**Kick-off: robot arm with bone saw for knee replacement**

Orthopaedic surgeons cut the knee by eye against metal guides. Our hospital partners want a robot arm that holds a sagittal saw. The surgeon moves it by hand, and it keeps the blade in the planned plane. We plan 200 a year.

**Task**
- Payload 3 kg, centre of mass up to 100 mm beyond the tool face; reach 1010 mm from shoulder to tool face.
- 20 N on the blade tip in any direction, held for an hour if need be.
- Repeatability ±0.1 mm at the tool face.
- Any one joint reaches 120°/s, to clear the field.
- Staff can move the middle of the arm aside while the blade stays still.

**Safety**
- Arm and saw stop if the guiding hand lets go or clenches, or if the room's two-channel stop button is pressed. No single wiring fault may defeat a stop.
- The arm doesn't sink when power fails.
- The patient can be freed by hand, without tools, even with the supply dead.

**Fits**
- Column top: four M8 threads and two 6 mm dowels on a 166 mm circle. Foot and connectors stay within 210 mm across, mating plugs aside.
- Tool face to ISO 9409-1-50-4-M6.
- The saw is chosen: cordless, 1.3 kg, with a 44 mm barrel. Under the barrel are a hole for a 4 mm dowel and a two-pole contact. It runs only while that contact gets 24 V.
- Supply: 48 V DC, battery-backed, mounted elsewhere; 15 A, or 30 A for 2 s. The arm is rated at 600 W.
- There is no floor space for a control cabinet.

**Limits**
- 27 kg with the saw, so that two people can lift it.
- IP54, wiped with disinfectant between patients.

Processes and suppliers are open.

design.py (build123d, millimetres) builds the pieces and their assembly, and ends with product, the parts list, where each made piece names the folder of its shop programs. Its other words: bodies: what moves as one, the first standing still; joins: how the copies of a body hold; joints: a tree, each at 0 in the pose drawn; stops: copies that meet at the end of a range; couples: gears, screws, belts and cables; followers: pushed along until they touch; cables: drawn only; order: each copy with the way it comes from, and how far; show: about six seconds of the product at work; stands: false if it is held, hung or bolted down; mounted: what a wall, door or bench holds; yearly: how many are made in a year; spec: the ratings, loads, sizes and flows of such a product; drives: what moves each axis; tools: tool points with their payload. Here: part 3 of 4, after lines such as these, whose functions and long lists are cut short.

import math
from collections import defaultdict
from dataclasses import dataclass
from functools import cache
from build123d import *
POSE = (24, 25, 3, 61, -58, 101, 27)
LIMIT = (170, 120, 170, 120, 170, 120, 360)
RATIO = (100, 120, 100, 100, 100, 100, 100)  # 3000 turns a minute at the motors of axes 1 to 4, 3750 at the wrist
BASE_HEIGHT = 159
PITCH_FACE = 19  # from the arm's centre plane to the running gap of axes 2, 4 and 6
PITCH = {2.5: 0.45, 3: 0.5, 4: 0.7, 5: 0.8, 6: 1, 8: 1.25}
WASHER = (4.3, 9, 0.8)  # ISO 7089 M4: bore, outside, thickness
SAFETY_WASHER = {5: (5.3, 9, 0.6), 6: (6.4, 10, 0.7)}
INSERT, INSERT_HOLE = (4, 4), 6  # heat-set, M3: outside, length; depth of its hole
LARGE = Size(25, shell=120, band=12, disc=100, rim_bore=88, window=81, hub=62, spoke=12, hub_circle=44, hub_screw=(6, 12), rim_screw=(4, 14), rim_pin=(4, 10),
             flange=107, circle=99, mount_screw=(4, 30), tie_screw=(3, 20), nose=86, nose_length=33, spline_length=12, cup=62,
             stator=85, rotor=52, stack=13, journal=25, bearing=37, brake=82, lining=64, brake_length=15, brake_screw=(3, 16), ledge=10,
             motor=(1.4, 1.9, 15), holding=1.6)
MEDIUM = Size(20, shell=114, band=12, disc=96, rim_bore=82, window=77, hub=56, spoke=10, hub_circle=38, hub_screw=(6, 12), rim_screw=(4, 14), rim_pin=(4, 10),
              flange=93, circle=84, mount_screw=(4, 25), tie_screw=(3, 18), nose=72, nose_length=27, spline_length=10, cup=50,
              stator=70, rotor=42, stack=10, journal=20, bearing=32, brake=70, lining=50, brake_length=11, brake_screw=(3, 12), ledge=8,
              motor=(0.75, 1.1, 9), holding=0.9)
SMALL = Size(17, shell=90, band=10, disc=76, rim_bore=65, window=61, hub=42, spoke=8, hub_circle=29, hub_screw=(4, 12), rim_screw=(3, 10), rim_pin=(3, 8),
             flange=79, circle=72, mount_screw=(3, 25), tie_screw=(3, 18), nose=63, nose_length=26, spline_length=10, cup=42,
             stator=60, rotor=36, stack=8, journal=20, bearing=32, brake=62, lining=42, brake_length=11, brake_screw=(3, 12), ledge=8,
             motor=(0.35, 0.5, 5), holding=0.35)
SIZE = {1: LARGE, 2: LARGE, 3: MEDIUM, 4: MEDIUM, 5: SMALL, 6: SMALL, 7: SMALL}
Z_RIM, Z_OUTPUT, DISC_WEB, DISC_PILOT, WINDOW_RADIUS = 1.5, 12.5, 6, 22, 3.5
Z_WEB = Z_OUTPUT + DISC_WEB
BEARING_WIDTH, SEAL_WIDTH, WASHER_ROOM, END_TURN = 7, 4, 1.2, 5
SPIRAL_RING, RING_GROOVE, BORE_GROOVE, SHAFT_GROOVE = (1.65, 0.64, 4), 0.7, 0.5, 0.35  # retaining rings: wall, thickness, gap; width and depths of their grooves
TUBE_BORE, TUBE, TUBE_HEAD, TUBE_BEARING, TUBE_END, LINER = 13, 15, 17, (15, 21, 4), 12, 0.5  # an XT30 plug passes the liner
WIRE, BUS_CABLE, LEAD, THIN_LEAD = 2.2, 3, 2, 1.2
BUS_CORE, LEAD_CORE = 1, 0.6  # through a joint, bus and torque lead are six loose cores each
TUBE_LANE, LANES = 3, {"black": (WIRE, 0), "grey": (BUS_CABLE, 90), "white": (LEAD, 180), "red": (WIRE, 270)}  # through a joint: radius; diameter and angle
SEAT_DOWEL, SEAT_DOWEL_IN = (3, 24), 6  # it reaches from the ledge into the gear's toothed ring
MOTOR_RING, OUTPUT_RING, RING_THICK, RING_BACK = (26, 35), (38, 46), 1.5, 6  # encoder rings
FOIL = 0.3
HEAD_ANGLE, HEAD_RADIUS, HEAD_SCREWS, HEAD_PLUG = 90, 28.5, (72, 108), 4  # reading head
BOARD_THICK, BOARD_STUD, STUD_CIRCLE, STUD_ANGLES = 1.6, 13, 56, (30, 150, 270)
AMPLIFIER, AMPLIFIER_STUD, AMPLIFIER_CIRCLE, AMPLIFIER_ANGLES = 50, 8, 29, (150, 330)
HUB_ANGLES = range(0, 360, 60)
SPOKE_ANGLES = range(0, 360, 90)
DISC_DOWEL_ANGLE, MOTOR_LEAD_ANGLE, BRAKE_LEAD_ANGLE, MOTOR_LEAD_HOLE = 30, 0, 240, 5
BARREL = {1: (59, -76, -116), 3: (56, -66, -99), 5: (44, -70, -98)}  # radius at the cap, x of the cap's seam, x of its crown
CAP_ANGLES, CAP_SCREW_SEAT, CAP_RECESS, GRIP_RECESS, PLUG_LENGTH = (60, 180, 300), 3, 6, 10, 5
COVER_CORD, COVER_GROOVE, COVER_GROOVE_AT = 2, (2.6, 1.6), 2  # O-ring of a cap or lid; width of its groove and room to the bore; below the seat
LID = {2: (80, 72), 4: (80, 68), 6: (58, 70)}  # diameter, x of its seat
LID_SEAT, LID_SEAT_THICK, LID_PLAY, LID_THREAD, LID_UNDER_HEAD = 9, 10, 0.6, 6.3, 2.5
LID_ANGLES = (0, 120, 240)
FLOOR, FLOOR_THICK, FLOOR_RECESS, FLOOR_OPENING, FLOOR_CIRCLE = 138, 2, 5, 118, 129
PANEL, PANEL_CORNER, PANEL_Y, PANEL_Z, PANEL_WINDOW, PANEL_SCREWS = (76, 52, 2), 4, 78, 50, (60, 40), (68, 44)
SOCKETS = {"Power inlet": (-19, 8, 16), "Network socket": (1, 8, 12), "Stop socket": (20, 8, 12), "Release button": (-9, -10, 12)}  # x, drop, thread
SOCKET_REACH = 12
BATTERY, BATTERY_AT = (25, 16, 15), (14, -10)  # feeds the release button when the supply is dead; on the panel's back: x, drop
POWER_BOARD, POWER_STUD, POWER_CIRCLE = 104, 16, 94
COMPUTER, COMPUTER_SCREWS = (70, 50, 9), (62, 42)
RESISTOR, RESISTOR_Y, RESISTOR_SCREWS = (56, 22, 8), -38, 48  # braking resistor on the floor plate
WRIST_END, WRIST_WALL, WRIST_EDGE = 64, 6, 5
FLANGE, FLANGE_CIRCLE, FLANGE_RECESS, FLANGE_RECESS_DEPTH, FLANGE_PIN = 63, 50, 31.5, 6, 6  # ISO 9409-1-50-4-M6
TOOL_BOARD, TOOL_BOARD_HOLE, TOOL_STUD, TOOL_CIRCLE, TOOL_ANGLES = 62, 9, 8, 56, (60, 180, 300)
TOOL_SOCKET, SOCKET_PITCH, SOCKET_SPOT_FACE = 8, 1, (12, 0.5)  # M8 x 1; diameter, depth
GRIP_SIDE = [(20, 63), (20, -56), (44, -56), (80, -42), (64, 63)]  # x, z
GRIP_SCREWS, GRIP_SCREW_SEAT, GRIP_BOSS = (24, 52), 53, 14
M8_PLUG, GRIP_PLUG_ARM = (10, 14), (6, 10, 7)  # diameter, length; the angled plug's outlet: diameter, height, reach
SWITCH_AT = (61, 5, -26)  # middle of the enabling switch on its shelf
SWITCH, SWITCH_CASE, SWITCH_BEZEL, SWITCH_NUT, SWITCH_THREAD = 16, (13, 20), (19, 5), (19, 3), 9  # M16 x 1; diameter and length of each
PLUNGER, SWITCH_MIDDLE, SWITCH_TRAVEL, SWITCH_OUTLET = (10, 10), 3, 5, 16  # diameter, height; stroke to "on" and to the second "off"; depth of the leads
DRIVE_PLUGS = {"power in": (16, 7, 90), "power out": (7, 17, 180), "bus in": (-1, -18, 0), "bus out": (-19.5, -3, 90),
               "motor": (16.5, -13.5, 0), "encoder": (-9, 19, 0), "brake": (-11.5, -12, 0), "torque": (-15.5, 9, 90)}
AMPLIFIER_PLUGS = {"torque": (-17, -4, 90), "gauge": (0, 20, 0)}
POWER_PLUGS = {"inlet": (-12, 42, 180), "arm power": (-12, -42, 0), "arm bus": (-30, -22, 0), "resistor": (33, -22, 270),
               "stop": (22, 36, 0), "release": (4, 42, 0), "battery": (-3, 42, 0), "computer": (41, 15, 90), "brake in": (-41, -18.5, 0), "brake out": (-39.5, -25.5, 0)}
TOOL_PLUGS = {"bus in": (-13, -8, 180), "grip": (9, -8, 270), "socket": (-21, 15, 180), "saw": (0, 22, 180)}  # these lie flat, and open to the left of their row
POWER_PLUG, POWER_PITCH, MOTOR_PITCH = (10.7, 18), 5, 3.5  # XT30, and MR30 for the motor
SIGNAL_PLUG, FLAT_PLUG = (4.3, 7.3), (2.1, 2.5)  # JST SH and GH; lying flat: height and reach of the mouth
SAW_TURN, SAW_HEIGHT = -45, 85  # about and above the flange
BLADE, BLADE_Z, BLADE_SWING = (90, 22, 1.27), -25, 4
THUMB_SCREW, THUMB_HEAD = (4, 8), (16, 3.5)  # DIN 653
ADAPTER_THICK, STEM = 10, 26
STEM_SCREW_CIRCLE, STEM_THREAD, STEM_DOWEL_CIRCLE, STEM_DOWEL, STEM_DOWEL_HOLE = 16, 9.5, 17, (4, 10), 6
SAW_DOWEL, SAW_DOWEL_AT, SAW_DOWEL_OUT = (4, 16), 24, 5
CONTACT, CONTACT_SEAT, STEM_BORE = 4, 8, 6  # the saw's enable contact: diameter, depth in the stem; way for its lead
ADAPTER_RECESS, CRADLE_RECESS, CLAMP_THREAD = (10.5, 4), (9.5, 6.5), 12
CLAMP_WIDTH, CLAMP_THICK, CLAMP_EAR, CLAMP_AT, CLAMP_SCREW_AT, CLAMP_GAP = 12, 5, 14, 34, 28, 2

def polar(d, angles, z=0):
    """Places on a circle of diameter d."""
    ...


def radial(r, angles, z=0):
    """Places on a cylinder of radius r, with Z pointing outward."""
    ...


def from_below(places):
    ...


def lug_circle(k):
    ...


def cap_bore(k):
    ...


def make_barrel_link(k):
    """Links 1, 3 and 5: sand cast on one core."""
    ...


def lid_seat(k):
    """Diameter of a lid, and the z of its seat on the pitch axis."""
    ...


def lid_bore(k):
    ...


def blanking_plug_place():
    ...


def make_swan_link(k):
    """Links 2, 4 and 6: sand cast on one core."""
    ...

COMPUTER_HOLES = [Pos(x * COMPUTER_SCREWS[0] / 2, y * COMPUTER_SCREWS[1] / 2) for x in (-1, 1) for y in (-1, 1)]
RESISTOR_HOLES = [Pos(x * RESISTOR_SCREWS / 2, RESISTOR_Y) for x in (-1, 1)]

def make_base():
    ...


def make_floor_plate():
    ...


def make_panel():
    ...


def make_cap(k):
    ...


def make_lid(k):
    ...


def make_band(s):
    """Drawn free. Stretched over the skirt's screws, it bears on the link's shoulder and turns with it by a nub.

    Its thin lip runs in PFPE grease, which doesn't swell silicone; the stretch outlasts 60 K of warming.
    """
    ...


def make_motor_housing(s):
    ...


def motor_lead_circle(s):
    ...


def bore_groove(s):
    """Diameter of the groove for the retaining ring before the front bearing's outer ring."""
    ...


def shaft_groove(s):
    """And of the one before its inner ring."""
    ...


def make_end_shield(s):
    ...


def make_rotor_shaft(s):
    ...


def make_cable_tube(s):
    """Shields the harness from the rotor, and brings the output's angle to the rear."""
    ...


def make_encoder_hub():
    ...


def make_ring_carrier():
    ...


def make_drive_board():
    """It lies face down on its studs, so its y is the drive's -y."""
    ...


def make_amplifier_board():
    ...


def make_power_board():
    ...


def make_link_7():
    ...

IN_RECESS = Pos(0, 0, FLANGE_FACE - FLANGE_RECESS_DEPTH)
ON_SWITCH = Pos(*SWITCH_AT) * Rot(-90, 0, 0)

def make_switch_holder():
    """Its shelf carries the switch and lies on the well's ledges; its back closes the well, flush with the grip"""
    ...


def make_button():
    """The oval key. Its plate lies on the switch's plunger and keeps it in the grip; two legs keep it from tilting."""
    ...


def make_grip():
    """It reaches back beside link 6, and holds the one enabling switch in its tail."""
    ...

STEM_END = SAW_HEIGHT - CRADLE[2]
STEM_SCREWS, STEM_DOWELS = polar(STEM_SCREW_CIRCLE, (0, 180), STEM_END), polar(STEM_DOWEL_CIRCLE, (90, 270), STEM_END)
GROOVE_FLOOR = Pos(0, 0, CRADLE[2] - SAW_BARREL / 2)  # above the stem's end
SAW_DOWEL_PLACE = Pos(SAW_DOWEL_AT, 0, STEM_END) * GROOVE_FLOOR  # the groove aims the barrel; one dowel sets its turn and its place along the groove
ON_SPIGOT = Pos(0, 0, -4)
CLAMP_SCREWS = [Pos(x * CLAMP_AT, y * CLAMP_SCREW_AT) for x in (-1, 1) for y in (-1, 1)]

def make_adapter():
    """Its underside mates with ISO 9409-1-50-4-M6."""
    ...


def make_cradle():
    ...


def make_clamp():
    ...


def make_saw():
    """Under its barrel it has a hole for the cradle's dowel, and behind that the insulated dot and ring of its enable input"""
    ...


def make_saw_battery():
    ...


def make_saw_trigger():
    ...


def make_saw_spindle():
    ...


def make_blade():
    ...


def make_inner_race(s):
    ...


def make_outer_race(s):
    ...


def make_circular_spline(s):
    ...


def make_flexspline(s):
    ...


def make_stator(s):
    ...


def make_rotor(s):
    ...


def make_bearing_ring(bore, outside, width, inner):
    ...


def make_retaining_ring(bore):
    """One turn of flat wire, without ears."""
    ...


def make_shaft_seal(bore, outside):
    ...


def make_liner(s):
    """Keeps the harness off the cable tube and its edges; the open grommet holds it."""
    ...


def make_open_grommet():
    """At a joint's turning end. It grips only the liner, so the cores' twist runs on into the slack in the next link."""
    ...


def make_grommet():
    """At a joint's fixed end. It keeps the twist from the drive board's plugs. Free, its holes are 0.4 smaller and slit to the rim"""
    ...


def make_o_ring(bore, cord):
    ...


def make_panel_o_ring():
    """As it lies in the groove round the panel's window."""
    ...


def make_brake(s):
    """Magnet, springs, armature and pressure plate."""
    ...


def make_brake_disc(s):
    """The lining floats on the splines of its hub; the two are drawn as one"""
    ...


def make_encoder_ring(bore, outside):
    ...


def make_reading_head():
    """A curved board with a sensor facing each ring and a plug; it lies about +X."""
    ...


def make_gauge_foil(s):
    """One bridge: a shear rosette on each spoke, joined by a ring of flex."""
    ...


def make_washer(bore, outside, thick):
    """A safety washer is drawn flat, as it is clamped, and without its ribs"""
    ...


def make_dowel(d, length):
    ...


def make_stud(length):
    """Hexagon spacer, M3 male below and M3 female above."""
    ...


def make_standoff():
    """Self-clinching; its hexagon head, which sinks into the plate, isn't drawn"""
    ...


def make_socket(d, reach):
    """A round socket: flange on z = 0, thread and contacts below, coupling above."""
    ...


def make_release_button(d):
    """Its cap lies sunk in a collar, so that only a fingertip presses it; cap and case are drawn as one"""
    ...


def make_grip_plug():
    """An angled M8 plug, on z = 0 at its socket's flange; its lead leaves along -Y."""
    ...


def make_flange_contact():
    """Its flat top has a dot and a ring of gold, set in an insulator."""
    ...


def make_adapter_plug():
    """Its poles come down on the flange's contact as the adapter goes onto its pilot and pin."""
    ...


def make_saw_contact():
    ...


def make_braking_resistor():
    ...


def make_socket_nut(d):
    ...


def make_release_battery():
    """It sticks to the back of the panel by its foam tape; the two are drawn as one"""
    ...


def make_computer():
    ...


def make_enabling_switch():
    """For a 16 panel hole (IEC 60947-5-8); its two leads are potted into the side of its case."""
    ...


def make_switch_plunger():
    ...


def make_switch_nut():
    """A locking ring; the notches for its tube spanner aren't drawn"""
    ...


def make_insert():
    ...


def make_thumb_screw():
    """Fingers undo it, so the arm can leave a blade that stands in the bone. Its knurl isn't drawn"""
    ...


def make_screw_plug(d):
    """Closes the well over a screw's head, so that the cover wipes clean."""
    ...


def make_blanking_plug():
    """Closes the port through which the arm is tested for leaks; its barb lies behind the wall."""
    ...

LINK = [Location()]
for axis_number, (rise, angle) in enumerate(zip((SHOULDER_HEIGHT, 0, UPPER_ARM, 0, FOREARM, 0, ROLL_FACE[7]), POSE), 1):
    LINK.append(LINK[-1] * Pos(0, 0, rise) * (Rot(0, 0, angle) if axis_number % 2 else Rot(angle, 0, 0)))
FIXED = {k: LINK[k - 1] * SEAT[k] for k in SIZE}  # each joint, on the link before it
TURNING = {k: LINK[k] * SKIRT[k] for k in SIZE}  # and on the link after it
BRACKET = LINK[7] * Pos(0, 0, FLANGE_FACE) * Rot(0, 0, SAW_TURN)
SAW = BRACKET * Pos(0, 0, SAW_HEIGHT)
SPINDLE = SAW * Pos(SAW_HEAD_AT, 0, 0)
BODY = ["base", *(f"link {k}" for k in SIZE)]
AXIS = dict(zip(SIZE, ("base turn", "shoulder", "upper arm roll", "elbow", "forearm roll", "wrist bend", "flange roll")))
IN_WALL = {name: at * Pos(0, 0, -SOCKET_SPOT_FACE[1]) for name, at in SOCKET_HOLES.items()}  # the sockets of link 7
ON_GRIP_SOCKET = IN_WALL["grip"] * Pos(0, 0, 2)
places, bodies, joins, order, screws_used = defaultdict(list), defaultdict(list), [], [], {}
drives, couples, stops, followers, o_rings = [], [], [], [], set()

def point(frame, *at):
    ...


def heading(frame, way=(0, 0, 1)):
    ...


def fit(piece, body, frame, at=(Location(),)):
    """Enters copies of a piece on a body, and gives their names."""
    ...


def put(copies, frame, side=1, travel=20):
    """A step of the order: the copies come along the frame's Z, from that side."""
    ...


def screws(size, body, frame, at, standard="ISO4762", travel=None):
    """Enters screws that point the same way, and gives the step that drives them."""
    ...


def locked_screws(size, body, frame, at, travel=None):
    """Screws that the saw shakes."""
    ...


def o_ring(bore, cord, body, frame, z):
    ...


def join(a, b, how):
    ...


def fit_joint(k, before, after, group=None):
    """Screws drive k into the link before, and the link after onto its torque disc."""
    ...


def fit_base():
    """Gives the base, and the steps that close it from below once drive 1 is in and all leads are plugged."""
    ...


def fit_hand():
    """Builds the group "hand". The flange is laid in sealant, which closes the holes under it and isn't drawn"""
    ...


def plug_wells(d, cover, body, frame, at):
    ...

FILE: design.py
def fit_covers():
    """The O-rings seal by their bores, so the screws of caps and lids take only 0.15 Nm."""
    for k in BARREL:
        at, seam = FIXED[k + 1], BARREL[k][1] - PITCH_FACE
        cap, cord = fit(f"Cap {k}", BODY[k], at), o_ring(cap_bore(k) - 2 * COVER_CORD, COVER_CORD, BODY[k], at, seam + COVER_GROOVE_AT)
        order.extend([{"group": f"cap {k}", "steps": [{"put": cap}, put(cord, at)]}, put([f"@cap {k}"], at, -1, 35),
                      screws((3, 14), BODY[k], at, from_below(polar(lug_circle(k), CAP_ANGLES, seam - CAP_SCREW_SEAT)), travel=40)])
        plug_wells(CAP_RECESS, cap, BODY[k], at, from_below(polar(lug_circle(k), CAP_ANGLES, seam - 0.46 * (BARREL[k][1] - BARREL[k][2]))))
    for k in LID:
        at, (d, z) = TURNING[k], lid_seat(k)
        lid, cord = fit(f"Lid {k}", BODY[k], at), o_ring(lid_bore(k) - 2 * COVER_CORD, COVER_CORD, BODY[k], at, z - COVER_GROOVE_AT)
        order.extend([{"group": f"lid {k}", "steps": [{"put": lid}, put(cord, at, -1)]}, put([f"@lid {k}"], at, 1, 25),
                      screws((3, 8), BODY[k], at, polar(d - LID_SEAT, LID_ANGLES, z + LID_UNDER_HEAD), travel=25)])
    side, seats = LINK[7] * Rot(0, 90, 0), [radial(GRIP_SCREW_SEAT, [0], z)[0] for z in GRIP_SCREWS]
    order.extend([put(fit("Grip plug", BODY[7], LINK[7], [ON_GRIP_SOCKET]), side), put(["@grip"], side, 1, 30),
                  put(fit("Washer M4", BODY[7], LINK[7], seats), side, 1, 25), screws((4, 16), BODY[7], LINK[7], [at * Pos(0, 0, WASHER[2]) for at in seats], travel=40)])
    (x0, z0), (x1, z1) = GRIP_SIDE[-2:]
    plug_wells(GRIP_RECESS, ["Grip-1"], BODY[7], LINK[7], [radial(x0 + (x1 - x0) * (z + GRIP_RECESS / 2 - z0) / (z1 - z0), [0], z)[0] for z in GRIP_SCREWS])


def fit_saw():
    body = BODY[7]
    adapter, cradle = fit("Adapter", body, BRACKET), fit("Cradle", body, BRACKET)
    pin = fit("Dowel 6x16", body, BRACKET, polar(FLANGE_CIRCLE, [-SAW_TURN], -8))
    dowels = fit("Dowel 4x10", body, BRACKET, [at * Pos(0, 0, -STEM_DOWEL[1] / 2) for at in STEM_DOWELS])
    key = fit("Dowel 4x16", body, BRACKET, [SAW_DOWEL_PLACE * Pos(0, 0, SAW_DOWEL_OUT - SAW_DOWEL[1])])
    plug, contact = fit("Adapter plug", body, BRACKET, [ON_SPIGOT]), fit("Saw contact", body, BRACKET, [Pos(0, 0, STEM_END)])
    saw = [name for piece in ("Saw", "Saw battery", "Saw trigger") for name in fit(piece, body, SAW)]
    spindle, blade = fit("Saw spindle", "blade", SPINDLE), fit("Blade", "blade", SPINDLE, [Pos(0, 0, BLADE_Z)])
    clamps = fit("Clamp", body, SAW, [Pos(x * CLAMP_AT, 0, 0) * Rot(0, 0, 90) * Rot(90, 0, 0) for x in (-1, 1)])
    join(pin, adapter, "press"), join(plug, adapter, "press"), join(contact, adapter, "press")
    for dowel in dowels + key:
        join([dowel], cradle, "press")
    for clamp in clamps:
        join([clamp], saw, "clamp")
    drives.append({"joint": "blade swing", "by": saw[:1] + spindle, "rated": 1.5, "peak": 3, "speed": 3200})
    order.extend([
        {"group": "adapter", "steps": [{"put": adapter}, put(pin, BRACKET, -1), put(contact, BRACKET), put(plug, BRACKET, -1)]},
        {"group": "cradle", "steps": [{"put": cradle}, put(dowels, BRACKET, -1), put(key, BRACKET, 1, 35)]},
        {"group": "saw", "steps": [{"put": saw + spindle}, put(blade, SAW, -1),
                                   put(fit("Thumb screw", "blade", SPINDLE, from_below([Pos(0, 0, BLADE_Z - BLADE[2])])), SAW, -1)]},
        put(["@adapter"], BRACKET), *locked_screws((6, 16), body, BRACKET, polar(FLANGE_CIRCLE, SPOKE_ANGLES, ADAPTER_THICK - ADAPTER_RECESS[1])),
        put(["@cradle"], BRACKET), *locked_screws((5, 14), body, BRACKET, [GROOVE_FLOOR * at * Pos(0, 0, -CRADLE_RECESS[1]) for at in STEM_SCREWS], travel=45),
        put(["@saw"], BRACKET, 1, 40), put(clamps[:1], SAW * Rot(0, -45, 0), 1, 90), put(clamps[1:], SAW * Rot(0, 65, 0), 1, 120),
        screws((4, 25), body, SAW, [Pos(0, 0, CLAMP_EAR) * at for at in CLAMP_SCREWS])])  # with a locking patch on their threads


BEARING = {25: 6805, 20: 6804}
GEAR_PIECES = ("Outer race", "Inner race", "Circular spline", "Flexspline", "Wave generator")
# Every screw of the arm goes in with medium thread locker. Each drive has its own harness, threaded on the bench with the power plug first.
# The harness before it reaches out of the link's mouth, or is plugged under the cap; in links 2, 4 and 6 its slack is drawn back and laid under the lid.
# For service, a joint parts under its band; with the torque disc off, its drive comes out as a cartridge. Caps, lids and floor plate open onto the harness.
base_copy, floor_steps = fit_base()
link_copies = [base_copy]
for k in range(1, 7):
    link_copies.append(fit(f"Link {k}", BODY[k], LINK[k]))
    fit_joint(k, link_copies[k - 1], link_copies[k])
    order.extend(floor_steps if k == 1 else [])
wear_ring, blanking_plug = fit("Wear ring", BODY[6], FIXED[7]), fit("Blanking plug", BODY[6], LINK[6], [blanking_plug_place()])
join(wear_ring, link_copies[6], "glue"), join(blanking_plug, link_copies[6], "press")
order.extend([put(wear_ring, FIXED[7]), put(blanking_plug, LINK[6] * blanking_plug_place())])
fit_joint(7, link_copies[6], fit_hand(), "@hand")
fit_covers()
fit_saw()

# ---------------------------------------------------------------- electrics
# Rails
#   48 V, 15 A (30 A for 2 s): battery-backed medical supply outside the arm > power inlet > fuse on the power board. No mains enters the arm;
#       its earth is a functional one. The computer plans every move within this current, so the motors never peak together at speed.
#   48 V arm: precharge resistor and arm relay on the power board > red and black 1.5 mm2 wires from drive board to drive board.
#       From 50 V the chopper switches the braking resistor across it, which takes 0.9 kW.
#   48 V logic, 0.1 A, fused 0.5 A and always on: bus > 3.3 V converters of the drive and tool boards > processors, reading heads, amplifier boards.
#   48 V gates, 0.7 A: 2.5 A fuse > two force-guided stop relays in series > diode > bus > 12 V converters of the gate drivers, and 24 V 1 A for the tool.
#   48 V brakes, 0.9 A: the same fuse and relays > a diode of its own > bus.
#   48 V release, fused 0.5 A straight from the inlet, or 11 V from the battery behind the panel, each through its own diode:
#       release button > step-up converter, which lets 48 V pass > release relay > brake 1. It needs no other fuse, no processor and no core of the bus.
#       The converter draws nothing until the button is pressed. The power board charges the battery from the logic rail.
#   12 V, 1 A: converter on the power board > computer, and through the stop button the coils of the stop relays and the arm relay.
# At each of the seven joints
#   motor, 15 A peak at most: three-phase bridge of its drive board, by three 1 mm2 wires and an MR30 plug.
#   brake, 48 V 0.125 A: between the brakes rail and two low-side switches of its drive board (processor, gates rail), by a two-core lead.
#       Brake 1's lead goes by way of the release relay's break contacts.
#   both encoder rings: reading head > six-core lead > SPI of its drive board. Axis 7's board keeps count of its turn, and stores it when the brake falls in.
#   torque gauges: four-core lead > amplifier board > six loose cores through the cable tube > SPI of its drive board.
# Stop button: stop socket > four-core lead > power board; each of its two channels feeds one stop relay's coil, and channel A the arm relay's too.
#   Either cuts the gates and brakes rails. The loss of either rail stops the saw and drops every brake, so one short to the logic core defeats nothing.
#   The motors hold the arm for 0.13 s on their gate drivers' reserve while the brakes close; the arm relay opens after 0.15 s, whatever the bus carries.
#   The computer reads both stop relays' break contacts, the arm rail and both rails at every drive, and enables again only if all have dropped.
# Release button: two-core lead > power board. It frees only axis 1, which is upright, so nothing sinks. To free the patient, the blade's thumb screw
#   is undone and the arm swung aside. With the supply dead, the battery feeds button, relay and brake 1; if it is flat too, the wrist's brakes slip under a firm push.
# Computer: network socket > Ethernet lead; eight-core lead to the power board for 12 V, enable, read-back and CAN FD; the grey bus goes on through every joint.
# Enabling switch: a two-core lead for each channel > grip plug > tool board. Let go or squeezed through, it stops the arm and the saw.
# Saw: it has its own battery, trigger and driver, and runs only while its enable input has 24 V: gates rail > tool board > one enabling channel
#   > high-side switch and 680 ohm > flange contact > adapter plug > saw contact, and back through a low-side switch and one that needs the brakes rail.
#   The computer holds the high and the low side on only inside the planned cut, and reads both poles back.
cables = []
BEND, HOUSING_LANE, PAD_LANE, DOME_SLOPE = 3.2, 2.6, 36, 22  # in diameters; beside the motor housing; above the running gap; of a lead under a cap


def loose_cores(way, radius):
    """The ways of six cores that lie round the way of their bundle."""
    side, rings = Plane((0, 0, 0), z_dir=way[0][2]).x_dir, []
    for body, at, run in way:
        side = (side - run * side.dot(run)).normalized()
        rings.append([(body, at + side.rotate(Axis((0, 0, 0), run), angle) * radius, run) for angle in range(0, 360, 60)])
    return zip(*rings)


def cable(d, colour, *legs, core=0):
    """Enters a cable by the corners of its way, which are rounded to BEND diameters. A leg: body, frame, corners. With core, it is six loose ones."""
    way = [(body, (frame * Pos(*at)).position) for body, frame, *places_ in legs for at in places_]
    runs = [(b - a).normalized() for (_, a), (_, b) in zip(way, way[1:])]
    through = [(*way[0], runs[0])]
    for (body, at), before, after in zip(way[1:], runs, runs[1:]):
        half = math.radians(before.get_angle(after)) / 2
        reach, bulge = BEND * d * math.tan(half), BEND * d * (1 / math.cos(half) - 1)
        middle = [(body, at + (after - before).normalized() * bulge, (before + after).normalized())] if half > 0.4 else []
        through += [(body, at - before * reach, before), *middle, (body, at + after * reach,
                after)] if half > 0.06 else [(body, at, (before + after).normalized())]
    kept = through[:1]
    for body, at, run in [*through[1:], (*way[-1], runs[-1])]:
        if (at - kept[-1][1]).length < 1:
            at = (at + kept.pop()[1]) / 2 if len(kept) > 1 else kept.pop()[1]
        kept.append((body, at, run))
    for strand in loose_cores(kept, (d - core) / 2) if core else [kept]:
        cables.append({"d": core or d, "finish": f"{colour} rubber",
                       "through": [[body, [round(v, 2) for v in at], [round(v, 4) for v in run]] for body, at, run in strand]})


def pin(plug, along=0):
    x, y, angle = plug
    return x + along * math.cos(math.radians(angle)), y + along * math.sin(math.radians(angle))


def on_circle(r, angle):
    return pin((0, 0, angle), r)


def arch(start, end, z, plug, d, side=-1, slope=0):
    """From over start to a pin on a board at z: two corners that clear the cable's plug, and the end on its header. With a slope, it is lower at the start."""
    header, mated = plug
    high = mated + BEND * d * math.tan(math.radians(45 + slope / 2))
    low = high - math.dist(start, end) * math.tan(math.radians(slope))
    return [(*start, z + side * low), (*end, z + side * high), (*end, z + side * header)]


# The three cables that pass from board to board: plug, its heights, pin.
HARNESS = {"red": ("power", POWER_PLUG, POWER_PITCH / 2), "black": ("power", POWER_PLUG, -POWER_PITCH / 2), "grey": ("bus", SIGNAL_PLUG, 0)}
# Their slack in links 2, 4 and 6, enough to reach 20 out of the link's mouth: a loop under the lid (inside the shell by, first angle), and the y of a swing in the neck.
PAD_LOOP = {"grey": (10, 78, -21, -20), "black": (13.2, 46, -17, 19), "red": (16, 14, -13, 26)}
PLUG_SIDE = {k: s.z_board - BOARD_THICK for k, s in SIZE.items()}
POWER_TOP, TOOL_TOP = FLOOR_RECESS - FLOOR_THICK + POWER_STUD + BOARD_THICK, WRIST_END - WRIST_WALL - TOOL_STUD - BOARD_THICK
AMPLIFIER_TOP = Z_WEB + AMPLIFIER_STUD + BOARD_THICK


def lane(colour, turn=0):
    return on_circle(TUBE_LANE, LANES[colour][1] + turn)


def through_tube(k, colour, start, plug):
    """From a pin of drive board k through the cable tube. Only the fixed grommet grips; from there to the next plug each core lies loose and shares out the twist."""
    z0, z1 = SIZE[k].z_board + 6, Z_WEB
    back = arch(lane(colour), start, PLUG_SIDE[k], plug, LANES[colour][0])[::-1]
    return [(BODY[k - 1], FIXED[k], *back, (*lane(colour), z0), (*lane(colour, POSE[k - 1] / 2), (z0 + z1) / 2)), (BODY[k], TURNING[k], (*lane(colour), z1))]


def into_flat_plug(name, d):
    """The last corner before a plug of the tool board, and the end in its mouth."""
    (x, y, angle), (height, reach) = TOOL_PLUGS[name], FLAT_PLUG
    return [(*pin((x, y, angle + 90), along), TOOL_TOP - height) for along in (reach + 2 + BEND * d, reach)]


def out_of_grommet(colour):
    """The height at which a cable has turned aside above an amplifier board."""
    return AMPLIFIER_TOP + BEND * LANES[colour][0] + 1


def through_barrel(k, colour):
    """Up the neck of link 1, 3 or 5, along the next motor housing, and under the cap to its plug."""
    (name, plug, along), s = HARNESS[colour], SIZE[k + 1]
    end, behind_ledge = pin(DRIVE_PLUGS[name + " in"], along), s.z_ledge - s.ledge - 11 - along
    beside = (math.sqrt((s.housing / 2 + HOUSING_LANE) ** 2 - end[1] ** 2), end[1])
    turn_at, slope = (PAD_LANE, DOME_SLOPE) if name == "power" else (PAD_LANE + 14, 0)
    return [(BODY[k], TURNING[k], (*lane(colour), turn_at)),
            (BODY[k], FIXED[k + 1], (s.shell / 2 + 25, end[1], behind_ledge), (*beside, behind_ledge),
             *arch(beside, end, PLUG_SIDE[k + 1], plug, LANES[colour][0], slope=slope))]

def through_swan(k, colour):
    """Round the pad of link 2, 4 or 6, and up its neck to the next plug."""
    (name, plug, along), (inside, first, y0, y1), r = HARNESS[colour], PAD_LOOP[colour], SIZE[k].shell / 2
    end, loop = pin(DRIVE_PLUGS[name + " in"], along), [(*on_circle(r - inside, a), PAD_LANE) for a in range(first, -150, -32)]
    return [(BODY[k], TURNING[k], (*lane(colour), out_of_grommet(colour)), *loop),
            (BODY[k], LINK[k], (PITCH_FACE + PAD_LANE - 2, y0, r + 4), (PITCH_FACE + 28, y1, r + 21)),
            (BODY[k], FIXED[k + 1], *arch(end, end, PLUG_SIDE[k + 1], plug, LANES[colour][0])[1:])]


def through_hand(k, colour):
    """A loop that lets link 7 be plugged before it goes on."""
    z = out_of_grommet(colour)
    return [(BODY[k], LINK[k], (*lane(colour), z), (28, -14, z), (12, -32, z), *into_flat_plug("bus in", LANES[colour][0]))]


def wire_link(k):
    """The harness from drive board k, through joint k and link k, to the next board. Only the bus cable goes on into link 7."""
    onward = through_hand if k == 7 else through_barrel if k % 2 else through_swan
    for colour, (name, plug, along) in HARNESS.items():
        if k < 7 or name == "bus":
            cable(LANES[colour][0], colour, *through_tube(k, colour, pin(DRIVE_PLUGS[name + " out"], along), plug), *onward(k, colour),
                  core=BUS_CORE if name == "bus" else 0)


def wire_joint(k):
    s, here, out = SIZE[k], (BODY[k - 1], FIXED[k]), (BODY[k], TURNING[k])

    def to_board(colour, start, z, end, plug, slope=0):
        cable(LEAD, colour, (*here, (*start, z), *arch(start, end, PLUG_SIDE[k], plug, LEAD, slope=slope)))

    hole = on_circle(motor_lead_circle(s) / 2, MOTOR_LEAD_ANGLE)
    for colour, angle, along in (("yellow", 105, -MOTOR_PITCH), ("green", 225, 0), ("blue", 345, MOTOR_PITCH)):
        to_board(colour, pin((*hole, angle), 0.6 * LEAD), s.z_stack_end - END_TURN, pin(DRIVE_PLUGS["motor"], along), POWER_PLUG, DOME_SLOPE)
    to_board("grey", on_circle(HEAD_RADIUS, HEAD_ANGLE), s.z_brake - BOARD_THICK - HEAD_PLUG, pin(DRIVE_PLUGS["encoder"]), SIGNAL_PLUG)
    if k > 1:  # brake 1 is wired through the release relay in the base
        to_board("black", on_circle(HEAD_RADIUS, BRAKE_LEAD_ANGLE), s.z_brake, pin(DRIVE_PLUGS["brake"]), SIGNAL_PLUG)
    (lead, gauge), spoke = map(pin, AMPLIFIER_PLUGS.values()), (0, AMPLIFIER / 2 + 4)
    cable(LEAD, "white", *through_tube(k, "white", pin(DRIVE_PLUGS["torque"]), SIGNAL_PLUG),
          (*out, *arch(lane("white"), lead, AMPLIFIER_TOP, SIGNAL_PLUG, LEAD, 1)), core=LEAD_CORE)
    cable(THIN_LEAD, "white", (*out, (*spoke, Z_WEB + FOIL), *arch(spoke, gauge, AMPLIFIER_TOP, SIGNAL_PLUG, THIN_LEAD, 1)))


def wire_base():
    """Every lead from the panel or from drive 1 has a loop, so that it is plugged with the floor plate 60 below the base."""
    here, level = (BODY[0], LINK[0]), FLOOR_RECESS + COMPUTER[2] / 2
    inlet, network, stop, release = (Vector(x, PANEL_Y + PANEL[2] - SOCKET_REACH, PANEL_Z - drop) for x, drop, _ in SOCKETS.values())

    def from_panel(start, run):
        return tuple(start), tuple(start - (0, run, 0))

    def down_to(name, plug, z, along=0):
        at = pin(POWER_PLUGS[name], along)
        return (*at, z), (*at, POWER_TOP + plug[0])

    for colour, (name, plug, along) in HARNESS.items():
        d, end = LANES[colour][0], pin(DRIVE_PLUGS[name + " in"], along)
        last = arch(end, end, BASE_HEIGHT + PLUG_SIDE[1], plug, d)[1:]
        if name == "bus":
            cable(d, colour, (*here, *down_to("arm bus", plug, 66)[::-1], (-22, -52, 66), (-26, -44, 40), *last))
            continue
        cable(d, colour, (*here, *down_to("arm power", plug, 50 - along, along)[::-1], (28, -44 + along, 60 - along), (52 - along, -8, 56),
                          (48, end[1] - 6, last[0][2]), *last))
        cable(d, colour, (*here, *from_panel(inlet + (-along, 0, 0), 9), (-52, 22, 52 - along), (-44, 18, 70 - along), *down_to("inlet", plug, 66 - along, along)))
        side = RESISTOR_Y - 2.5 + along / 2
        past = math.sqrt((POWER_BOARD / 2 + 4) ** 2 - side**2)
        cable(d, colour, (*here, (RESISTOR[0] / 2, side, level), (past, side, level),
                          *arch((past, side), pin(POWER_PLUGS["resistor"], -along), POWER_TOP, plug, d, 1)))
    screw = on_circle(POWER_CIRCLE / 2, 135)  # takes the earth into the floor plate
    cable(WIRE, "green", (*here, *from_panel(inlet - (0, 0, 4), 9), (-55, 26, 31), (-54, 8, 52), (-44, 18, 62), (*screw, 50), (*screw, POWER_TOP + 3)))
    cable(BUS_CABLE, "yellow", (*here, *from_panel(stop, 11), (55, 22, 34), (48, 14, 58), *down_to("stop", SIGNAL_PLUG, 52)))
    cable(LEAD, "grey", (*here, *from_panel(release, 8), (-32, 42, 78), (-6, 50, 88), *down_to("release", SIGNAL_PLUG, 66)))
    cable(LEAD, "white", (*here, (17, PANEL_Y - BATTERY[2], 58), (17, 54, 58), (35, 56, 64), (35, 61, 30), (-3, 61, 30), *down_to("battery", SIGNAL_PLUG, 38)))
    coil, switch = on_circle(HEAD_RADIUS, BRAKE_LEAD_ANGLE), pin(DRIVE_PLUGS["brake"])
    cable(LEAD, "black", (*here, (*coil, BASE_HEIGHT + LARGE.z_brake), (*coil, 48), (-33, -37, 48), (-37, -41, 78), *down_to("brake out", SIGNAL_PLUG, 78)))
    cable(LEAD, "black", (*here, *arch(switch, switch, BASE_HEIGHT + PLUG_SIDE[1], SIGNAL_PLUG, LEAD, slope=40)[:0:-1], (-38, -12, 60), (-49, 2, 78),
                          *down_to("brake in", SIGNAL_PLUG, 78)))
    cable(4, "blue", (*here, *from_panel(network, 17), (42, 34, 48), (42, 32, 78), (11, 56, 74), (11, 55, level), (11, COMPUTER[1] / 2, level)))
    plug = pin(POWER_PLUGS["computer"])
    past = (POWER_BOARD / 2 + 3.5, plug[1] - 7)
    cable(2.4, "grey", (*here, (COMPUTER[0] / 2, past[1], level), (*past, level), *arch(past, plug, POWER_TOP, SIGNAL_PLUG, 2.4, 1)))


def wire_hand():
    here, (_, height, reach), bend = (BODY[7], LINK[7]), GRIP_PLUG_ARM, BEND * LEAD
    slack = (58, -13.5, 11), (63, 13, 11), (66, 13, -3), (SWITCH_AT[0], SWITCH_AT[1] - SWITCH_OUTLET, -3)  # so that the grip can be held off while it is plugged
    for beside in (LINK[7] * Pos(x, 0, 0) for x in (-0.7, 0.7)):  # one two-core lead for each channel
        cable(THIN_LEAD, "black", (BODY[7], beside * ON_GRIP_SOCKET, (0, -reach, height), (0, -reach - bend, height)), (BODY[7], beside, *slack),
              (BODY[7], beside * ON_SWITCH, (0, -SWITCH_CASE[0] / 2, -SWITCH_OUTLET)))
    for name, at in IN_WALL.items():
        cable(LEAD, "grey", (BODY[7], LINK[7] * at, (0, 0, -SOCKET_REACH), (0, 0, -SOCKET_REACH - bend)), (*here, *into_flat_plug(name, LEAD)))
    cable(THIN_LEAD, "grey", (BODY[7], LINK[7] * IN_RECESS, (0, 0, -SOCKET_REACH)), (*here, (0, 0, TOOL_TOP - FLAT_PLUG[0]), *into_flat_plug("saw", THIN_LEAD)))
    cable(THIN_LEAD, "grey", (BODY[7], BRACKET * ON_SPIGOT, (0, 0, M8_PLUG[1])), (BODY[7], BRACKET, (0, 0, STEM_END - CONTACT_SEAT)))


wire_base()
for k in SIZE:
    wire_joint(k)
    wire_link(k)
wire_hand()


# ---------------------------------------------------------------- what each piece is
def made(name, material, finish):
    return {name: {"folder": name.lower().replace(" ", "_"), "material": material, "finish": finish}}


def bought(name, what, finish, material, grams, **more):
    return {name: {"bought": what, "finish": finish, "material": material, "grams": grams, **more}}


def threads(at, d, depth, male=False, pitch=None):
    return [{"male": male, "d": d, "pitch": pitch or PITCH[d], "from": point(place), "to": point(place, 0, 0, -depth)} for place in at]


WHITE, SATIN = "#f3f4f6 paint", "aluminium"
GRAMS = {  # outer race, inner race, circular spline, flexspline, wave generator; stator, rotor; brake, its disc
    25: (290, 210, 470, 70, 140, 360, 110, 330, 35),
    20: (170, 160, 300, 45, 70, 210, 60, 170, 20),
    17: (130, 85, 210, 30, 45, 140, 35, 130, 15)}

pieces = {}
for name in ("Base", *(f"Link {k}" for k in range(1, 7))):
    pieces |= made(name, "aluminium A356", WHITE)
for name in (*(f"Cap {k}" for k in BARREL), *(f"Lid {k}" for k in LID), "Grip", "Switch holder"):
    pieces |= made(name, "PA12", WHITE)
pieces |= made("Button", "PA12", "#17181c paint")
for name in ("Drive board", "Amplifier board", "Power board", "Tool board"):
    pieces |= made(name, "FR4", "#1c6b3a plastic")
for name in ("Encoder hub", "Ring carrier", "Tool flange"):
    pieces |= made(name, "aluminium 6061-T6", SATIN)
for name in ("Cradle", "Clamp"):
    pieces |= made(name, "aluminium 6061-T6", "#8d9096 anodised aluminium")
for name in ("Floor plate", "Panel"):
    pieces |= made(name, "aluminium 5052-H32", SATIN)
pieces |= made("Link 7", "aluminium 6061-T6", WHITE) | made("Wear ring", "aluminium 6061-T6",
        "#a3202c anodised aluminium") | made("Adapter", "stainless steel 303", "stainless steel")
for s in (LARGE, MEDIUM, SMALL):
    n, grams = s.name, GRAMS[s.name]
    motor = f"frameless motor {s.stator} x {s.stack}, 48 V {s.motor[0]} Nm, {s.motor[1]} Nm peak at {s.motor[2]} A"
    brake = f"spring-applied friction brake {s.brake}, 48 V 6 W, {s.holding} Nm"
    for name in ("Motor housing", "End shield", "Cable tube"):
        pieces |= made(f"{name} {n}", "aluminium 6061-T6", SATIN)
    pieces |= made(f"Torque disc {n}", *(("aluminium 7075-T6", SATIN) if s is SMALL else ("alloy steel 42CrMo4", "nickel")))
    pieces |= made(f"Rotor shaft {n}", "alloy steel 42CrMo4", "nickel") | made(f"Band {n}", "silicone", "#17181c rubber")
    for ratio in sorted({RATIO[k - 1] for k in SIZE if SIZE[k] is s}):
        for name, mass in zip(GEAR_PIECES, grams):
            pieces |= bought(f"{name} {n} i{ratio}", f"strain wave reducer size {n}, {ratio}:1, hollow, with crossed roller bearing", "steel", "steel", mass)
        pieces[f"Inner race {n} i{ratio}"]["threads"] = threads(polar(s.hub_circle, HUB_ANGLES, Z_OUTPUT), s.hub_screw[0], 8)
    pieces |= bought(f"Stator {n}", motor, "copper", "steel", grams[5]) | bought(f"Rotor {n}", motor, "blackened steel", "steel", grams[6])
    pieces |= bought(f"Brake {n}", brake, "zinc steel", "steel", grams[7],
                     threads=threads(from_below(polar(STUD_CIRCLE, STUD_ANGLES, s.z_brake)), 3,
                                     6.5) + threads(from_below(polar(2 * HEAD_RADIUS, HEAD_SCREWS, s.z_brake)), 2.5, 5.5))
    pieces |= bought(f"Brake disc {n}", brake, "#6b5a48 plastic", "steel", grams[8])
    pieces |= bought(f"Gauge foil {n}", "strain gauge full bridge on polyimide, 1000 ohm", "#c8892b plastic", "polyimide", 1)
    pieces |= bought(f"Wave washer {s.bearing}", f"wave washer {s.bearing} x {s.bearing - 6} x 0.3", "blackened steel", "spring steel", 0.6, flexible=True)
    pieces |= bought(f"Shaft seal {s.journal}", f"rotary shaft seal {s.journal} x {s.bearing} x {SEAL_WIDTH}", "#5a3424 rubber", "rubber FKM", 3)
    for seat, d in (("bore", s.bearing), ("shaft", s.journal)):
        pieces |= bought(f"{seat.title()} ring {d}", f"light spiral retaining ring for a {d} {seat}, {SPIRAL_RING[0]} x {SPIRAL_RING[1]}",
                         "blackened steel", "spring steel", round(d / 40, 1), flexible=True)
    pieces |= bought(f"Liner {n}", f"PTFE sleeve {TUBE_BORE} x {TUBE_BORE - 2 * LINER:g}, cut to length", "white plastic", "PTFE", 4)
    for ring in ("inner", "outer"):
        pieces |= bought(f"Bearing {BEARING[s.journal]} {ring} ring", f"sealed ball bearing {BEARING[s.journal]}-2RS, {s.journal} x {s.bearing} x {BEARING_WIDTH}",
                         "steel", "steel", round(0.45 * s.journal))
for bore, cord in sorted(o_rings):
    pieces[f"O-ring {bore}x{cord}"] = {"bought": f"ORING {bore}x{cord}"}
for d, (bore, outside, thick) in SAFETY_WASHER.items():
    pieces |= bought(f"Safety washer {d}", f"ribbed safety washer {bore} x {outside} x {thick}",
                     "stainless steel", "stainless steel 301", round(d * d / 120, 1))
for ring in ("inner", "outer"):
    pieces |= bought(f"Bearing 6702 {ring} ring", "sealed ball bearing 6702-2RS, 15 x 21 x 4", "steel", "steel", 2)
for name, (standard, d, length) in screws_used.items():
    pieces[name] = {"bought": f"{standard} M{d}x{length}"}
for length in {BOARD_STUD, AMPLIFIER_STUD, TOOL_STUD}:
    pieces |= bought(f"Stud {length}", f"hexagon spacer M3 x {length}, male-female", "brass", "brass",
                     round(0.3 + 0.13 * length, 1), threads=threads([Location()], 3, 5, True) + threads([Pos(0, 0, length)], 3, 6))
for name, what in (("Power inlet", "sealed power socket M16, 48 V 20 A, two poles and earth"),
                   ("Network socket", "sealed Ethernet socket M12, X-coded"), ("Stop socket", "sealed socket M12 for the two-channel stop button"),
                   ("Release button", "sealed push button M12 with guard collar, 48 V 2 A")):
    d = SOCKETS[name][2]
    pieces |= bought(name, what, "nickel", "brass", 20, threads=threads([Location()], d, 9, True, 1))
    pieces |= bought(f"Socket nut M{d}", f"panel nut M{d} x 1", "nickel", "brass", round(d / 6), threads=threads([Location()], d, 3, pitch=1))
SAW_NAME = "cordless sagittal bone saw, brushless motor 14.4 V 150 W, 12000 strokes a minute, with a 24 V enable input"
pieces |= {f"Dowel {size}": {"bought": f"ISO2338 {size}"} for size in ("3x8", "3x24", "4x10", "4x16", "6x16")}
pieces |= {"Washer M4": {"bought": "ISO7089 M4"}, "Insert M3": {"bought": f"INSERT M3x{INSERT[1]}"}, "Standoff": {"bought": f"STANDOFF M3x{POWER_STUD}"}}
pieces |= bought("Panel O-ring", "O-ring of 63 bore and 1.5 cord, laid in an oblong groove", "black rubber", "rubber EPDM", 0.4)
pieces |= bought("Grommet", "slit four-cable grommet for a 20 hole in a 1.6 panel", "black rubber", "rubber EPDM", 1.5)
pieces |= bought("Open grommet", "open grommet, bore 12.5, for a 20 hole in a 1.6 panel", "black rubber", "rubber EPDM", 1)
pieces |= bought("Braking resistor", "flat aluminium-clad braking resistor 2.7 ohm 50 W, 1 kW for 1 s, with thermal cut-out",
                 "aluminium", "aluminium", 30, threads=threads(from_below(RESISTOR_HOLES), 3, 6))
pieces |= bought("Release battery", "lithium-polymer battery 25 x 16 x 15, 11.1 V 0.1 Ah, 1 A, with protection circuit, socket and foam tape",
                 "black plastic", "aluminium", 12)
pieces |= bought("Reading head", "reading head for two absolute magnetic encoder rings, 3.3 V", "#1c6b3a plastic", "FR4", 4)
pieces |= bought("Motor encoder ring", "magnetic encoder ring 26 x 35, 17 bit", "#3a3a3e plastic", "steel", 4)
pieces |= bought("Output encoder ring", "magnetic encoder ring 38 x 46, 19 bit", "#3a3a3e plastic", "steel", 5)
pieces |= bought("Computer", "single-board computer with heat spreader, 12 V 6 W, Ethernet and CAN FD",
                 "blackened steel", "aluminium", 70, threads=threads(from_below(COMPUTER_HOLES), 3, 6))
pieces |= bought("Tool socket", "sealed tool socket M8, four poles, push-on, 24 V 1 A", "nickel", "brass", 6,
                 threads=threads([Location()], TOOL_SOCKET, 9, True, SOCKET_PITCH))
pieces |= bought("Grip socket", "sealed socket M8, four poles, for a coupling nut", "nickel", "brass", 6,
                 threads=threads([Location()], TOOL_SOCKET, 9, True, SOCKET_PITCH) + threads([Pos(0, 0, 4.8)], TOOL_SOCKET, 2.8, True, SOCKET_PITCH))
pieces |= bought("Grip plug", "angled plug M8, four poles, with coupling nut", "black plastic", "PA66", 3,
                 threads=threads(from_below([Location()]), TOOL_SOCKET, 3, pitch=SOCKET_PITCH))
pieces |= bought("Flange contact", "sealed concentric two-pole contact target M8, 24 V 1 A", "nickel", "brass", 5,
                 threads=threads([Location()], TOOL_SOCKET, 9, True, SOCKET_PITCH))
pieces |= bought("Adapter plug", "sealed concentric two-pole spring contact for a 10 hole, 24 V 1 A", "black plastic", "PEEK", 2)
pieces |= bought("Saw contact", "sealed concentric two-pole spring contact for a 4 hole, 24 V 0.1 A", "black plastic", "PEEK", 0.5)
SWITCH_NAME = "sealed three-position enabling switch (off, on, off) for a 16 hole, two channels, 5 of stroke, 24 V 0.5 A"
pieces |= bought("Enabling switch", SWITCH_NAME, "black plastic", "PA66", 7, threads=threads([Location()], SWITCH, SWITCH_THREAD, True, 1))
pieces |= bought("Switch plunger", SWITCH_NAME, "black plastic", "PA66", 1)
pieces |= bought("Switch nut", "locking ring M16 x 1", "black plastic", "PA66", 0.3, threads=threads([Location()], SWITCH, SWITCH_NUT[1], pitch=1))
pieces |= bought("Thumb screw", "knurled thumb screw DIN 653 M4 x 8, with locking patch", "stainless steel", "stainless steel 303", 6,
                 threads=threads([Location()], *THUMB_SCREW, True))
for d in (CAP_RECESS, GRIP_RECESS):
    pieces |= bought(f"Screw plug {d}", f"blanking plug {d}, white silicone", "#f3f4f6 rubber", "silicone", round(d * d / 200, 1))
pieces |= bought("Blanking plug", "barbed blanking plug 6", "black rubber", "rubber EPDM", 1)
pieces |= bought("Saw", SAW_NAME, "#c4c7cf anodised aluminium", "aluminium", 1000) | bought("Saw battery",
        SAW_NAME, "#85888f anodised aluminium", "aluminium", 250)
pieces |= bought("Saw trigger", SAW_NAME, "stainless steel", "steel", 10) | bought("Saw spindle", SAW_NAME, "stainless steel",
        "steel", 35, threads=threads(from_below([Pos(0, 0, BLADE_Z)]), 4, 9))
pieces |= bought("Blade", "sagittal saw blade 90 x 22 x 1.27", "#5d6068 steel", "stainless steel 420", 17)

joints = []
for k in SIZE:
    hinge = {"type": "hinge", "on": BODY[k - 1], "at": point(FIXED[k]), "axis": heading(FIXED[k])}
    joints += [{"name": AXIS[k], **hinge, "moves": BODY[k], "range": [-LIMIT[k - 1] - POSE[k - 1], LIMIT[k - 1] - POSE[k - 1]]},
               {"name": f"rotor {k}", **hinge, "moves": f"rotor {k}"}]
joints.append({"name": "blade swing", "type": "hinge", "on": BODY[7], "moves": "blade",
               "at": point(SPINDLE), "axis": heading(SPINDLE), "range": [-BLADE_SWING, BLADE_SWING]})
slide = {"type": "slide", "on": BODY[7], "at": point(LINK[7] * ON_SWITCH), "axis": heading(LINK[7] * ON_SWITCH, (0, 0, -1)), "range": [0, SWITCH_TRAVEL]}
joints += [{"name": "button", **slide, "moves": "button", "holds_by": "hand"}, {"name": "enabling switch", **slide, "moves": "plunger"}]

AT_KNEE, FIRST_CUT = (0, 0, 0, 0, 0, 0, 0), (2.3, -2, 1, 9, 1.1, -1.1, 7.8)
AT_CHAMFER, SECOND_CUT = (-38, 16, 25, -19, 23, 10, -11), (0.9, -5, 1.3, 10, 2.9, -3.1, 6.5)
PARKED = (135, -35, -20, 10, 60, -40, -90)


def move_to(angles, seconds, swing=0):
    return {"move": {**{AXIS[k]: round(a, 2) for k, a in zip(SIZE, angles)}, "blade swing": swing}, "seconds": seconds}


def cut(start, feed, strokes=12):
    sawing = [move_to([a + f * n / strokes for a, f in zip(start, feed)], 0.1, BLADE_SWING * (-1) ** n) | {"steady": True} for n in range(1, strokes + 1)]
    return [*sawing, move_to(start, 0.4)]


def press(stroke):
    return {"move": {"button": stroke}, "seconds": 0.2}


show = [press(SWITCH_MIDDLE), *cut(AT_KNEE, FIRST_CUT), move_to(AT_CHAMFER, 1), *cut(AT_CHAMFER, SECOND_CUT), move_to(PARKED, 1.8), move_to(AT_KNEE, 1.5), press(0)]

if __name__ == "__main__":
    assembly = Compound(children=[
        *[at * make_base() for at in places["Base"]],  # Base
        *[at * make_barrel_link(1) for at in places["Link 1"]],  # Link 1
        *[at * make_swan_link(2) for at in places["Link 2"]],  # Link 2
        *[at * make_barrel_link(3) for at in places["Link 3"]],  # Link 3
        *[at * make_swan_link(4) for at in places["Link 4"]],  # Link 4
        *[at * make_barrel_link(5) for at in places["Link 5"]],  # Link 5
        *[at * make_swan_link(6) for at in places["Link 6"]],  # Link 6
        *[at * make_link_7() for at in places["Link 7"]],  # Link 7
        *[at * make_adapter() for at in places["Adapter"]],  # Adapter
        *[at * make_adapter_plug() for at in places["Adapter plug"]],  # Adapter plug
        *[at * make_amplifier_board() for at in places["Amplifier board"]],  # Amplifier board
        *[at * make_band(SMALL) for at in places["Band 17"]],  # Band 17
        *[at * make_band(MEDIUM) for at in places["Band 20"]],  # Band 20
        *[at * make_band(LARGE) for at in places["Band 25"]],  # Band 25
        *[at * make_bearing_ring(*TUBE_BEARING, True) for at in places["Bearing 6702 inner ring"]],  # Bearing 6702 inner ring
        *[at * make_bearing_ring(*TUBE_BEARING, False) for at in places["Bearing 6702 outer ring"]],  # Bearing 6702 outer ring
        *[at * make_bearing_ring(SMALL.journal, SMALL.bearing, BEARING_WIDTH, True) for at in places["Bearing 6804 inner ring"]],  # Bearing 6804 inner ring
        *[at * make_bearing_ring(SMALL.journal, SMALL.bearing, BEARING_WIDTH, False) for at in places["Bearing 6804 outer ring"]],  # Bearing 6804 outer ring
        *[at * make_bearing_ring(LARGE.journal, LARGE.bearing, BEARING_WIDTH, True) for at in places["Bearing 6805 inner ring"]],  # Bearing 6805 inner ring
        *[at * make_bearing_ring(LARGE.journal, LARGE.bearing, BEARING_WIDTH, False) for at in places["Bearing 6805 outer ring"]],  # Bearing 6805 outer ring
        *[at * make_blade() for at in places["Blade"]],  # Blade
        *[at * make_blanking_plug() for at in places["Blanking plug"]],  # Blanking plug
        *[at * make_retaining_ring(bore_groove(SMALL) - 2 * SPIRAL_RING[0]) for at in places["Bore ring 32"]],  # Bore ring 32
        *[at * make_retaining_ring(bore_groove(LARGE) - 2 * SPIRAL_RING[0]) for at in places["Bore ring 37"]],  # Bore ring 37
        *[at * make_brake(SMALL) for at in places["Brake 17"]],  # Brake 17
        *[at * make_brake(MEDIUM) for at in places["Brake 20"]],  # Brake 20
        *[at * make_brake(LARGE) for at in places["Brake 25"]],  # Brake 25
        *[at * make_brake_disc(SMALL) for at in places["Brake disc 17"]],  # Brake disc 17
        *[at * make_brake_disc(MEDIUM) for at in places["Brake disc 20"]],  # Brake disc 20
        *[at * make_brake_disc(LARGE) for at in places["Brake disc 25"]],  # Brake disc 25
        *[at * make_braking_resistor() for at in places["Braking resistor"]],  # Braking resistor
        *[at * make_button() for at in places["Button"]],  # Button
        *[at * make_cable_tube(SMALL) for at in places["Cable tube 17"]],  # Cable tube 17
        *[at * make_cable_tube(MEDIUM) for at in places["Cable tube 20"]],  # Cable tube 20
        *[at * make_cable_tube(LARGE) for at in places["Cable tube 25"]],  # Cable tube 25
        *[at * make_cap(1) for at in places["Cap 1"]],  # Cap 1
        *[at * make_cap(3) for at in places["Cap 3"]],  # Cap 3
        *[at * make_cap(5) for at in places["Cap 5"]],  # Cap 5
        *[at * make_circular_spline(SMALL) for at in places["Circular spline 17 i100"]],  # Circular spline 17 i100
        *[at * make_circular_spline(MEDIUM) for at in places["Circular spline 20 i100"]],  # Circular spline 20 i100
        *[at * make_circular_spline(LARGE) for at in places["Circular spline 25 i100"]],  # Circular spline 25 i100
        *[at * make_circular_spline(LARGE) for at in places["Circular spline 25 i120"]],  # Circular spline 25 i120
        *[at * make_clamp() for at in places["Clamp"]],  # Clamp
        *[at * make_computer() for at in places["Computer"]],  # Computer
        *[at * make_cradle() for at in places["Cradle"]],  # Cradle
        *[at * make_dowel(3, 8) for at in places["Dowel 3x8"]],  # Dowel 3x8
        *[at * make_dowel(*SEAT_DOWEL) for at in places["Dowel 3x24"]],  # Dowel 3x24
        *[at * make_dowel(4, 10) for at in places["Dowel 4x10"]],  # Dowel 4x10
        *[at * make_dowel(*SAW_DOWEL) for at in places["Dowel 4x16"]],  # Dowel 4x16
        *[at * make_dowel(6, 16) for at in places["Dowel 6x16"]],  # Dowel 6x16
        *[at * make_drive_board() for at in places["Drive board"]],  # Drive board
        *[at * make_enabling_switch() for at in places["Enabling switch"]],  # Enabling switch
        *[at * make_encoder_hub() for at in places["Encoder hub"]],  # Encoder hub
        *[at * make_end_shield(SMALL) for at in places["End shield 17"]],  # End shield 17
        *[at * make_end_shield(MEDIUM) for at in places["End shield 20"]],  # End shield 20
        *[at * make_end_shield(LARGE) for at in places["End shield 25"]],  # End shield 25
        *[at * make_flange_contact() for at in places["Flange contact"]],  # Flange contact
        *[at * make_flexspline(SMALL) for at in places["Flexspline 17 i100"]],  # Flexspline 17 i100
        *[at * make_flexspline(MEDIUM) for at in places["Flexspline 20 i100"]],  # Flexspline 20 i100
        *[at * make_flexspline(LARGE) for at in places["Flexspline 25 i100"]],  # Flexspline 25 i100
        *[at * make_flexspline(LARGE) for at in places["Flexspline 25 i120"]],  # Flexspline 25 i120
        *[at * make_floor_plate() for at in places["Floor plate"]],  # Floor plate
        *[at * make_gauge_foil(SMALL) for at in places["Gauge foil 17"]],  # Gauge foil 17
        *[at * make_gauge_foil(MEDIUM) for at in places["Gauge foil 20"]],  # Gauge foil 20
        *[at * make_gauge_foil(LARGE) for at in places["Gauge foil 25"]],  # Gauge foil 25
        *[at * make_grip() for at in places["Grip"]],  # Grip
        *[at * make_grip_plug() for at in places["Grip plug"]],  # Grip plug
        *[at * make_socket(TOOL_SOCKET, SOCKET_REACH) for at in places["Grip socket"]],  # Grip socket
        *[at * make_grommet() for at in places["Grommet"]],  # Grommet
        *[at * make_inner_race(SMALL) for at in places["Inner race 17 i100"]],  # Inner race 17 i100
        *[at * make_inner_race(MEDIUM) for at in places["Inner race 20 i100"]],  # Inner race 20 i100
        *[at * make_inner_race(LARGE) for at in places["Inner race 25 i100"]],  # Inner race 25 i100
        *[at * make_inner_race(LARGE) for at in places["Inner race 25 i120"]],  # Inner race 25 i120
        *[at * make_insert() for at in places["Insert M3"]],  # Insert M3
        *[at * make_lid(2) for at in places["Lid 2"]],  # Lid 2
        *[at * make_lid(4) for at in places["Lid 4"]],  # Lid 4
        *[at * make_lid(6) for at in places["Lid 6"]],  # Lid 6
        *[at * make_liner(SMALL) for at in places["Liner 17"]],  # Liner 17
        *[at * make_liner(MEDIUM) for at in places["Liner 20"]],  # Liner 20
        *[at * make_liner(LARGE) for at in places["Liner 25"]],  # Liner 25
        *[at * make_encoder_ring(*MOTOR_RING) for at in places["Motor encoder ring"]],  # Motor encoder ring
        *[at * make_motor_housing(SMALL) for at in places["Motor housing 17"]],  # Motor housing 17
        *[at * make_motor_housing(MEDIUM) for at in places["Motor housing 20"]],  # Motor housing 20
        *[at * make_motor_housing(LARGE) for at in places["Motor housing 25"]],  # Motor housing 25
        *[at * make_socket(12, SOCKET_REACH) for at in places["Network socket"]],  # Network socket
        *[at * make_o_ring(102, 2) for at in places["O-ring 102x2"]],  # O-ring 102x2
        *[at * make_o_ring(108, 2) for at in places["O-ring 108x2"]],  # O-ring 108x2
        *[at * make_o_ring(120, 1.5) for at in places["O-ring 120x1.5"]],  # O-ring 120x1.5
        *[at * make_o_ring(36, 2) for at in places["O-ring 36x2"]],  # O-ring 36x2
        *[at * make_o_ring(58, 2) for at in places["O-ring 58x2"]],  # O-ring 58x2
        *[at * make_o_ring(60, 1.5) for at in places["O-ring 60x1.5"]],  # O-ring 60x1.5
        *[at * make_o_ring(68, 1.5) for at in places["O-ring 68x1.5"]],  # O-ring 68x1.5
        *[at * make_o_ring(78, 2) for at in places["O-ring 78x2"]],  # O-ring 78x2
        *[at * make_o_ring(80, 1.5) for at in places["O-ring 80x1.5"]],  # O-ring 80x1.5
        *[at * make_open_grommet() for at in places["Open grommet"]],  # Open grommet
        *[at * make_outer_race(SMALL) for at in places["Outer race 17 i100"]],  # Outer race 17 i100
        *[at * make_outer_race(MEDIUM) for at in places["Outer race 20 i100"]],  # Outer race 20 i100
        *[at * make_outer_race(LARGE) for at in places["Outer race 25 i100"]],  # Outer race 25 i100
        *[at * make_outer_race(LARGE) for at in places["Outer race 25 i120"]],  # Outer race 25 i120
        *[at * make_encoder_ring(*OUTPUT_RING) for at in places["Output encoder ring"]],  # Output encoder ring
        *[at * make_panel() for at in places["Panel"]],  # Panel
        *[at * make_panel_o_ring() for at in places["Panel O-ring"]],  # Panel O-ring
        *[at * make_power_board() for at in places["Power board"]],  # Power board
        *[at * make_socket(16, SOCKET_REACH) for at in places["Power inlet"]],  # Power inlet
        *[at * make_reading_head() for at in places["Reading head"]],  # Reading head
        *[at * make_release_battery() for at in places["Release battery"]],  # Release battery
        *[at * make_release_button(12) for at in places["Release button"]],  # Release button
        *[at * make_ring_carrier() for at in places["Ring carrier"]],  # Ring carrier
        *[at * make_rotor(SMALL) for at in places["Rotor 17"]],  # Rotor 17
        *[at * make_rotor(MEDIUM) for at in places["Rotor 20"]],  # Rotor 20
        *[at * make_rotor(LARGE) for at in places["Rotor 25"]],  # Rotor 25
        *[at * make_rotor_shaft(SMALL) for at in places["Rotor shaft 17"]],  # Rotor shaft 17
        *[at * make_rotor_shaft(MEDIUM) for at in places["Rotor shaft 20"]],  # Rotor shaft 20
        *[at * make_rotor_shaft(LARGE) for at in places["Rotor shaft 25"]],  # Rotor shaft 25
        *[at * make_washer(*SAFETY_WASHER[5]) for at in places["Safety washer 5"]],  # Safety washer 5
        *[at * make_washer(*SAFETY_WASHER[6]) for at in places["Safety washer 6"]],  # Safety washer 6
        *[at * make_saw() for at in places["Saw"]],  # Saw
        *[at * make_saw_battery() for at in places["Saw battery"]],  # Saw battery
        *[at * make_saw_contact() for at in places["Saw contact"]],  # Saw contact
        *[at * make_saw_spindle() for at in places["Saw spindle"]],  # Saw spindle
        *[at * make_saw_trigger() for at in places["Saw trigger"]],  # Saw trigger
        *[at * make_screw_plug(10) for at in places["Screw plug 10"]],  # Screw plug 10
        *[at * make_screw_plug(6) for at in places["Screw plug 6"]],  # Screw plug 6
        *[at * make_retaining_ring(shaft_groove(SMALL)) for at in places["Shaft ring 20"]],  # Shaft ring 20
        *[at * make_retaining_ring(shaft_groove(LARGE)) for at in places["Shaft ring 25"]],  # Shaft ring 25
        *[at * make_shaft_seal(SMALL.journal, SMALL.bearing) for at in places["Shaft seal 20"]],  # Shaft seal 20
        *[at * make_shaft_seal(LARGE.journal, LARGE.bearing) for at in places["Shaft seal 25"]],  # Shaft seal 25
        *[at * make_socket_nut(12) for at in places["Socket nut M12"]],  # Socket nut M12
        *[at * make_socket_nut(16) for at in places["Socket nut M16"]],  # Socket nut M16
        *[at * make_standoff() for at in places["Standoff"]],  # Standoff
        *[at * make_stator(SMALL) for at in places["Stator 17"]],  # Stator 17
        *[at * make_stator(MEDIUM) for at in places["Stator 20"]],  # Stator 20
        *[at * make_stator(LARGE) for at in places["Stator 25"]],  # Stator 25
        *[at * make_socket(12, SOCKET_REACH) for at in places["Stop socket"]],  # Stop socket

        *[at * make_stud(13) for at in places["Stud 13"]],  # Stud 13
        *[at * make_stud(8) for at in places["Stud 8"]],  # Stud 8
        *[at * make_switch_holder() for at in places["Switch holder"]],  # Switch holder
        *[at * make_switch_nut() for at in places["Switch nut"]],  # Switch nut
        *[at * make_switch_plunger() for at in places["Switch plunger"]],  # Switch plunger
        *[at * make_thumb_screw() for at in places["Thumb screw"]],  # Thumb screw
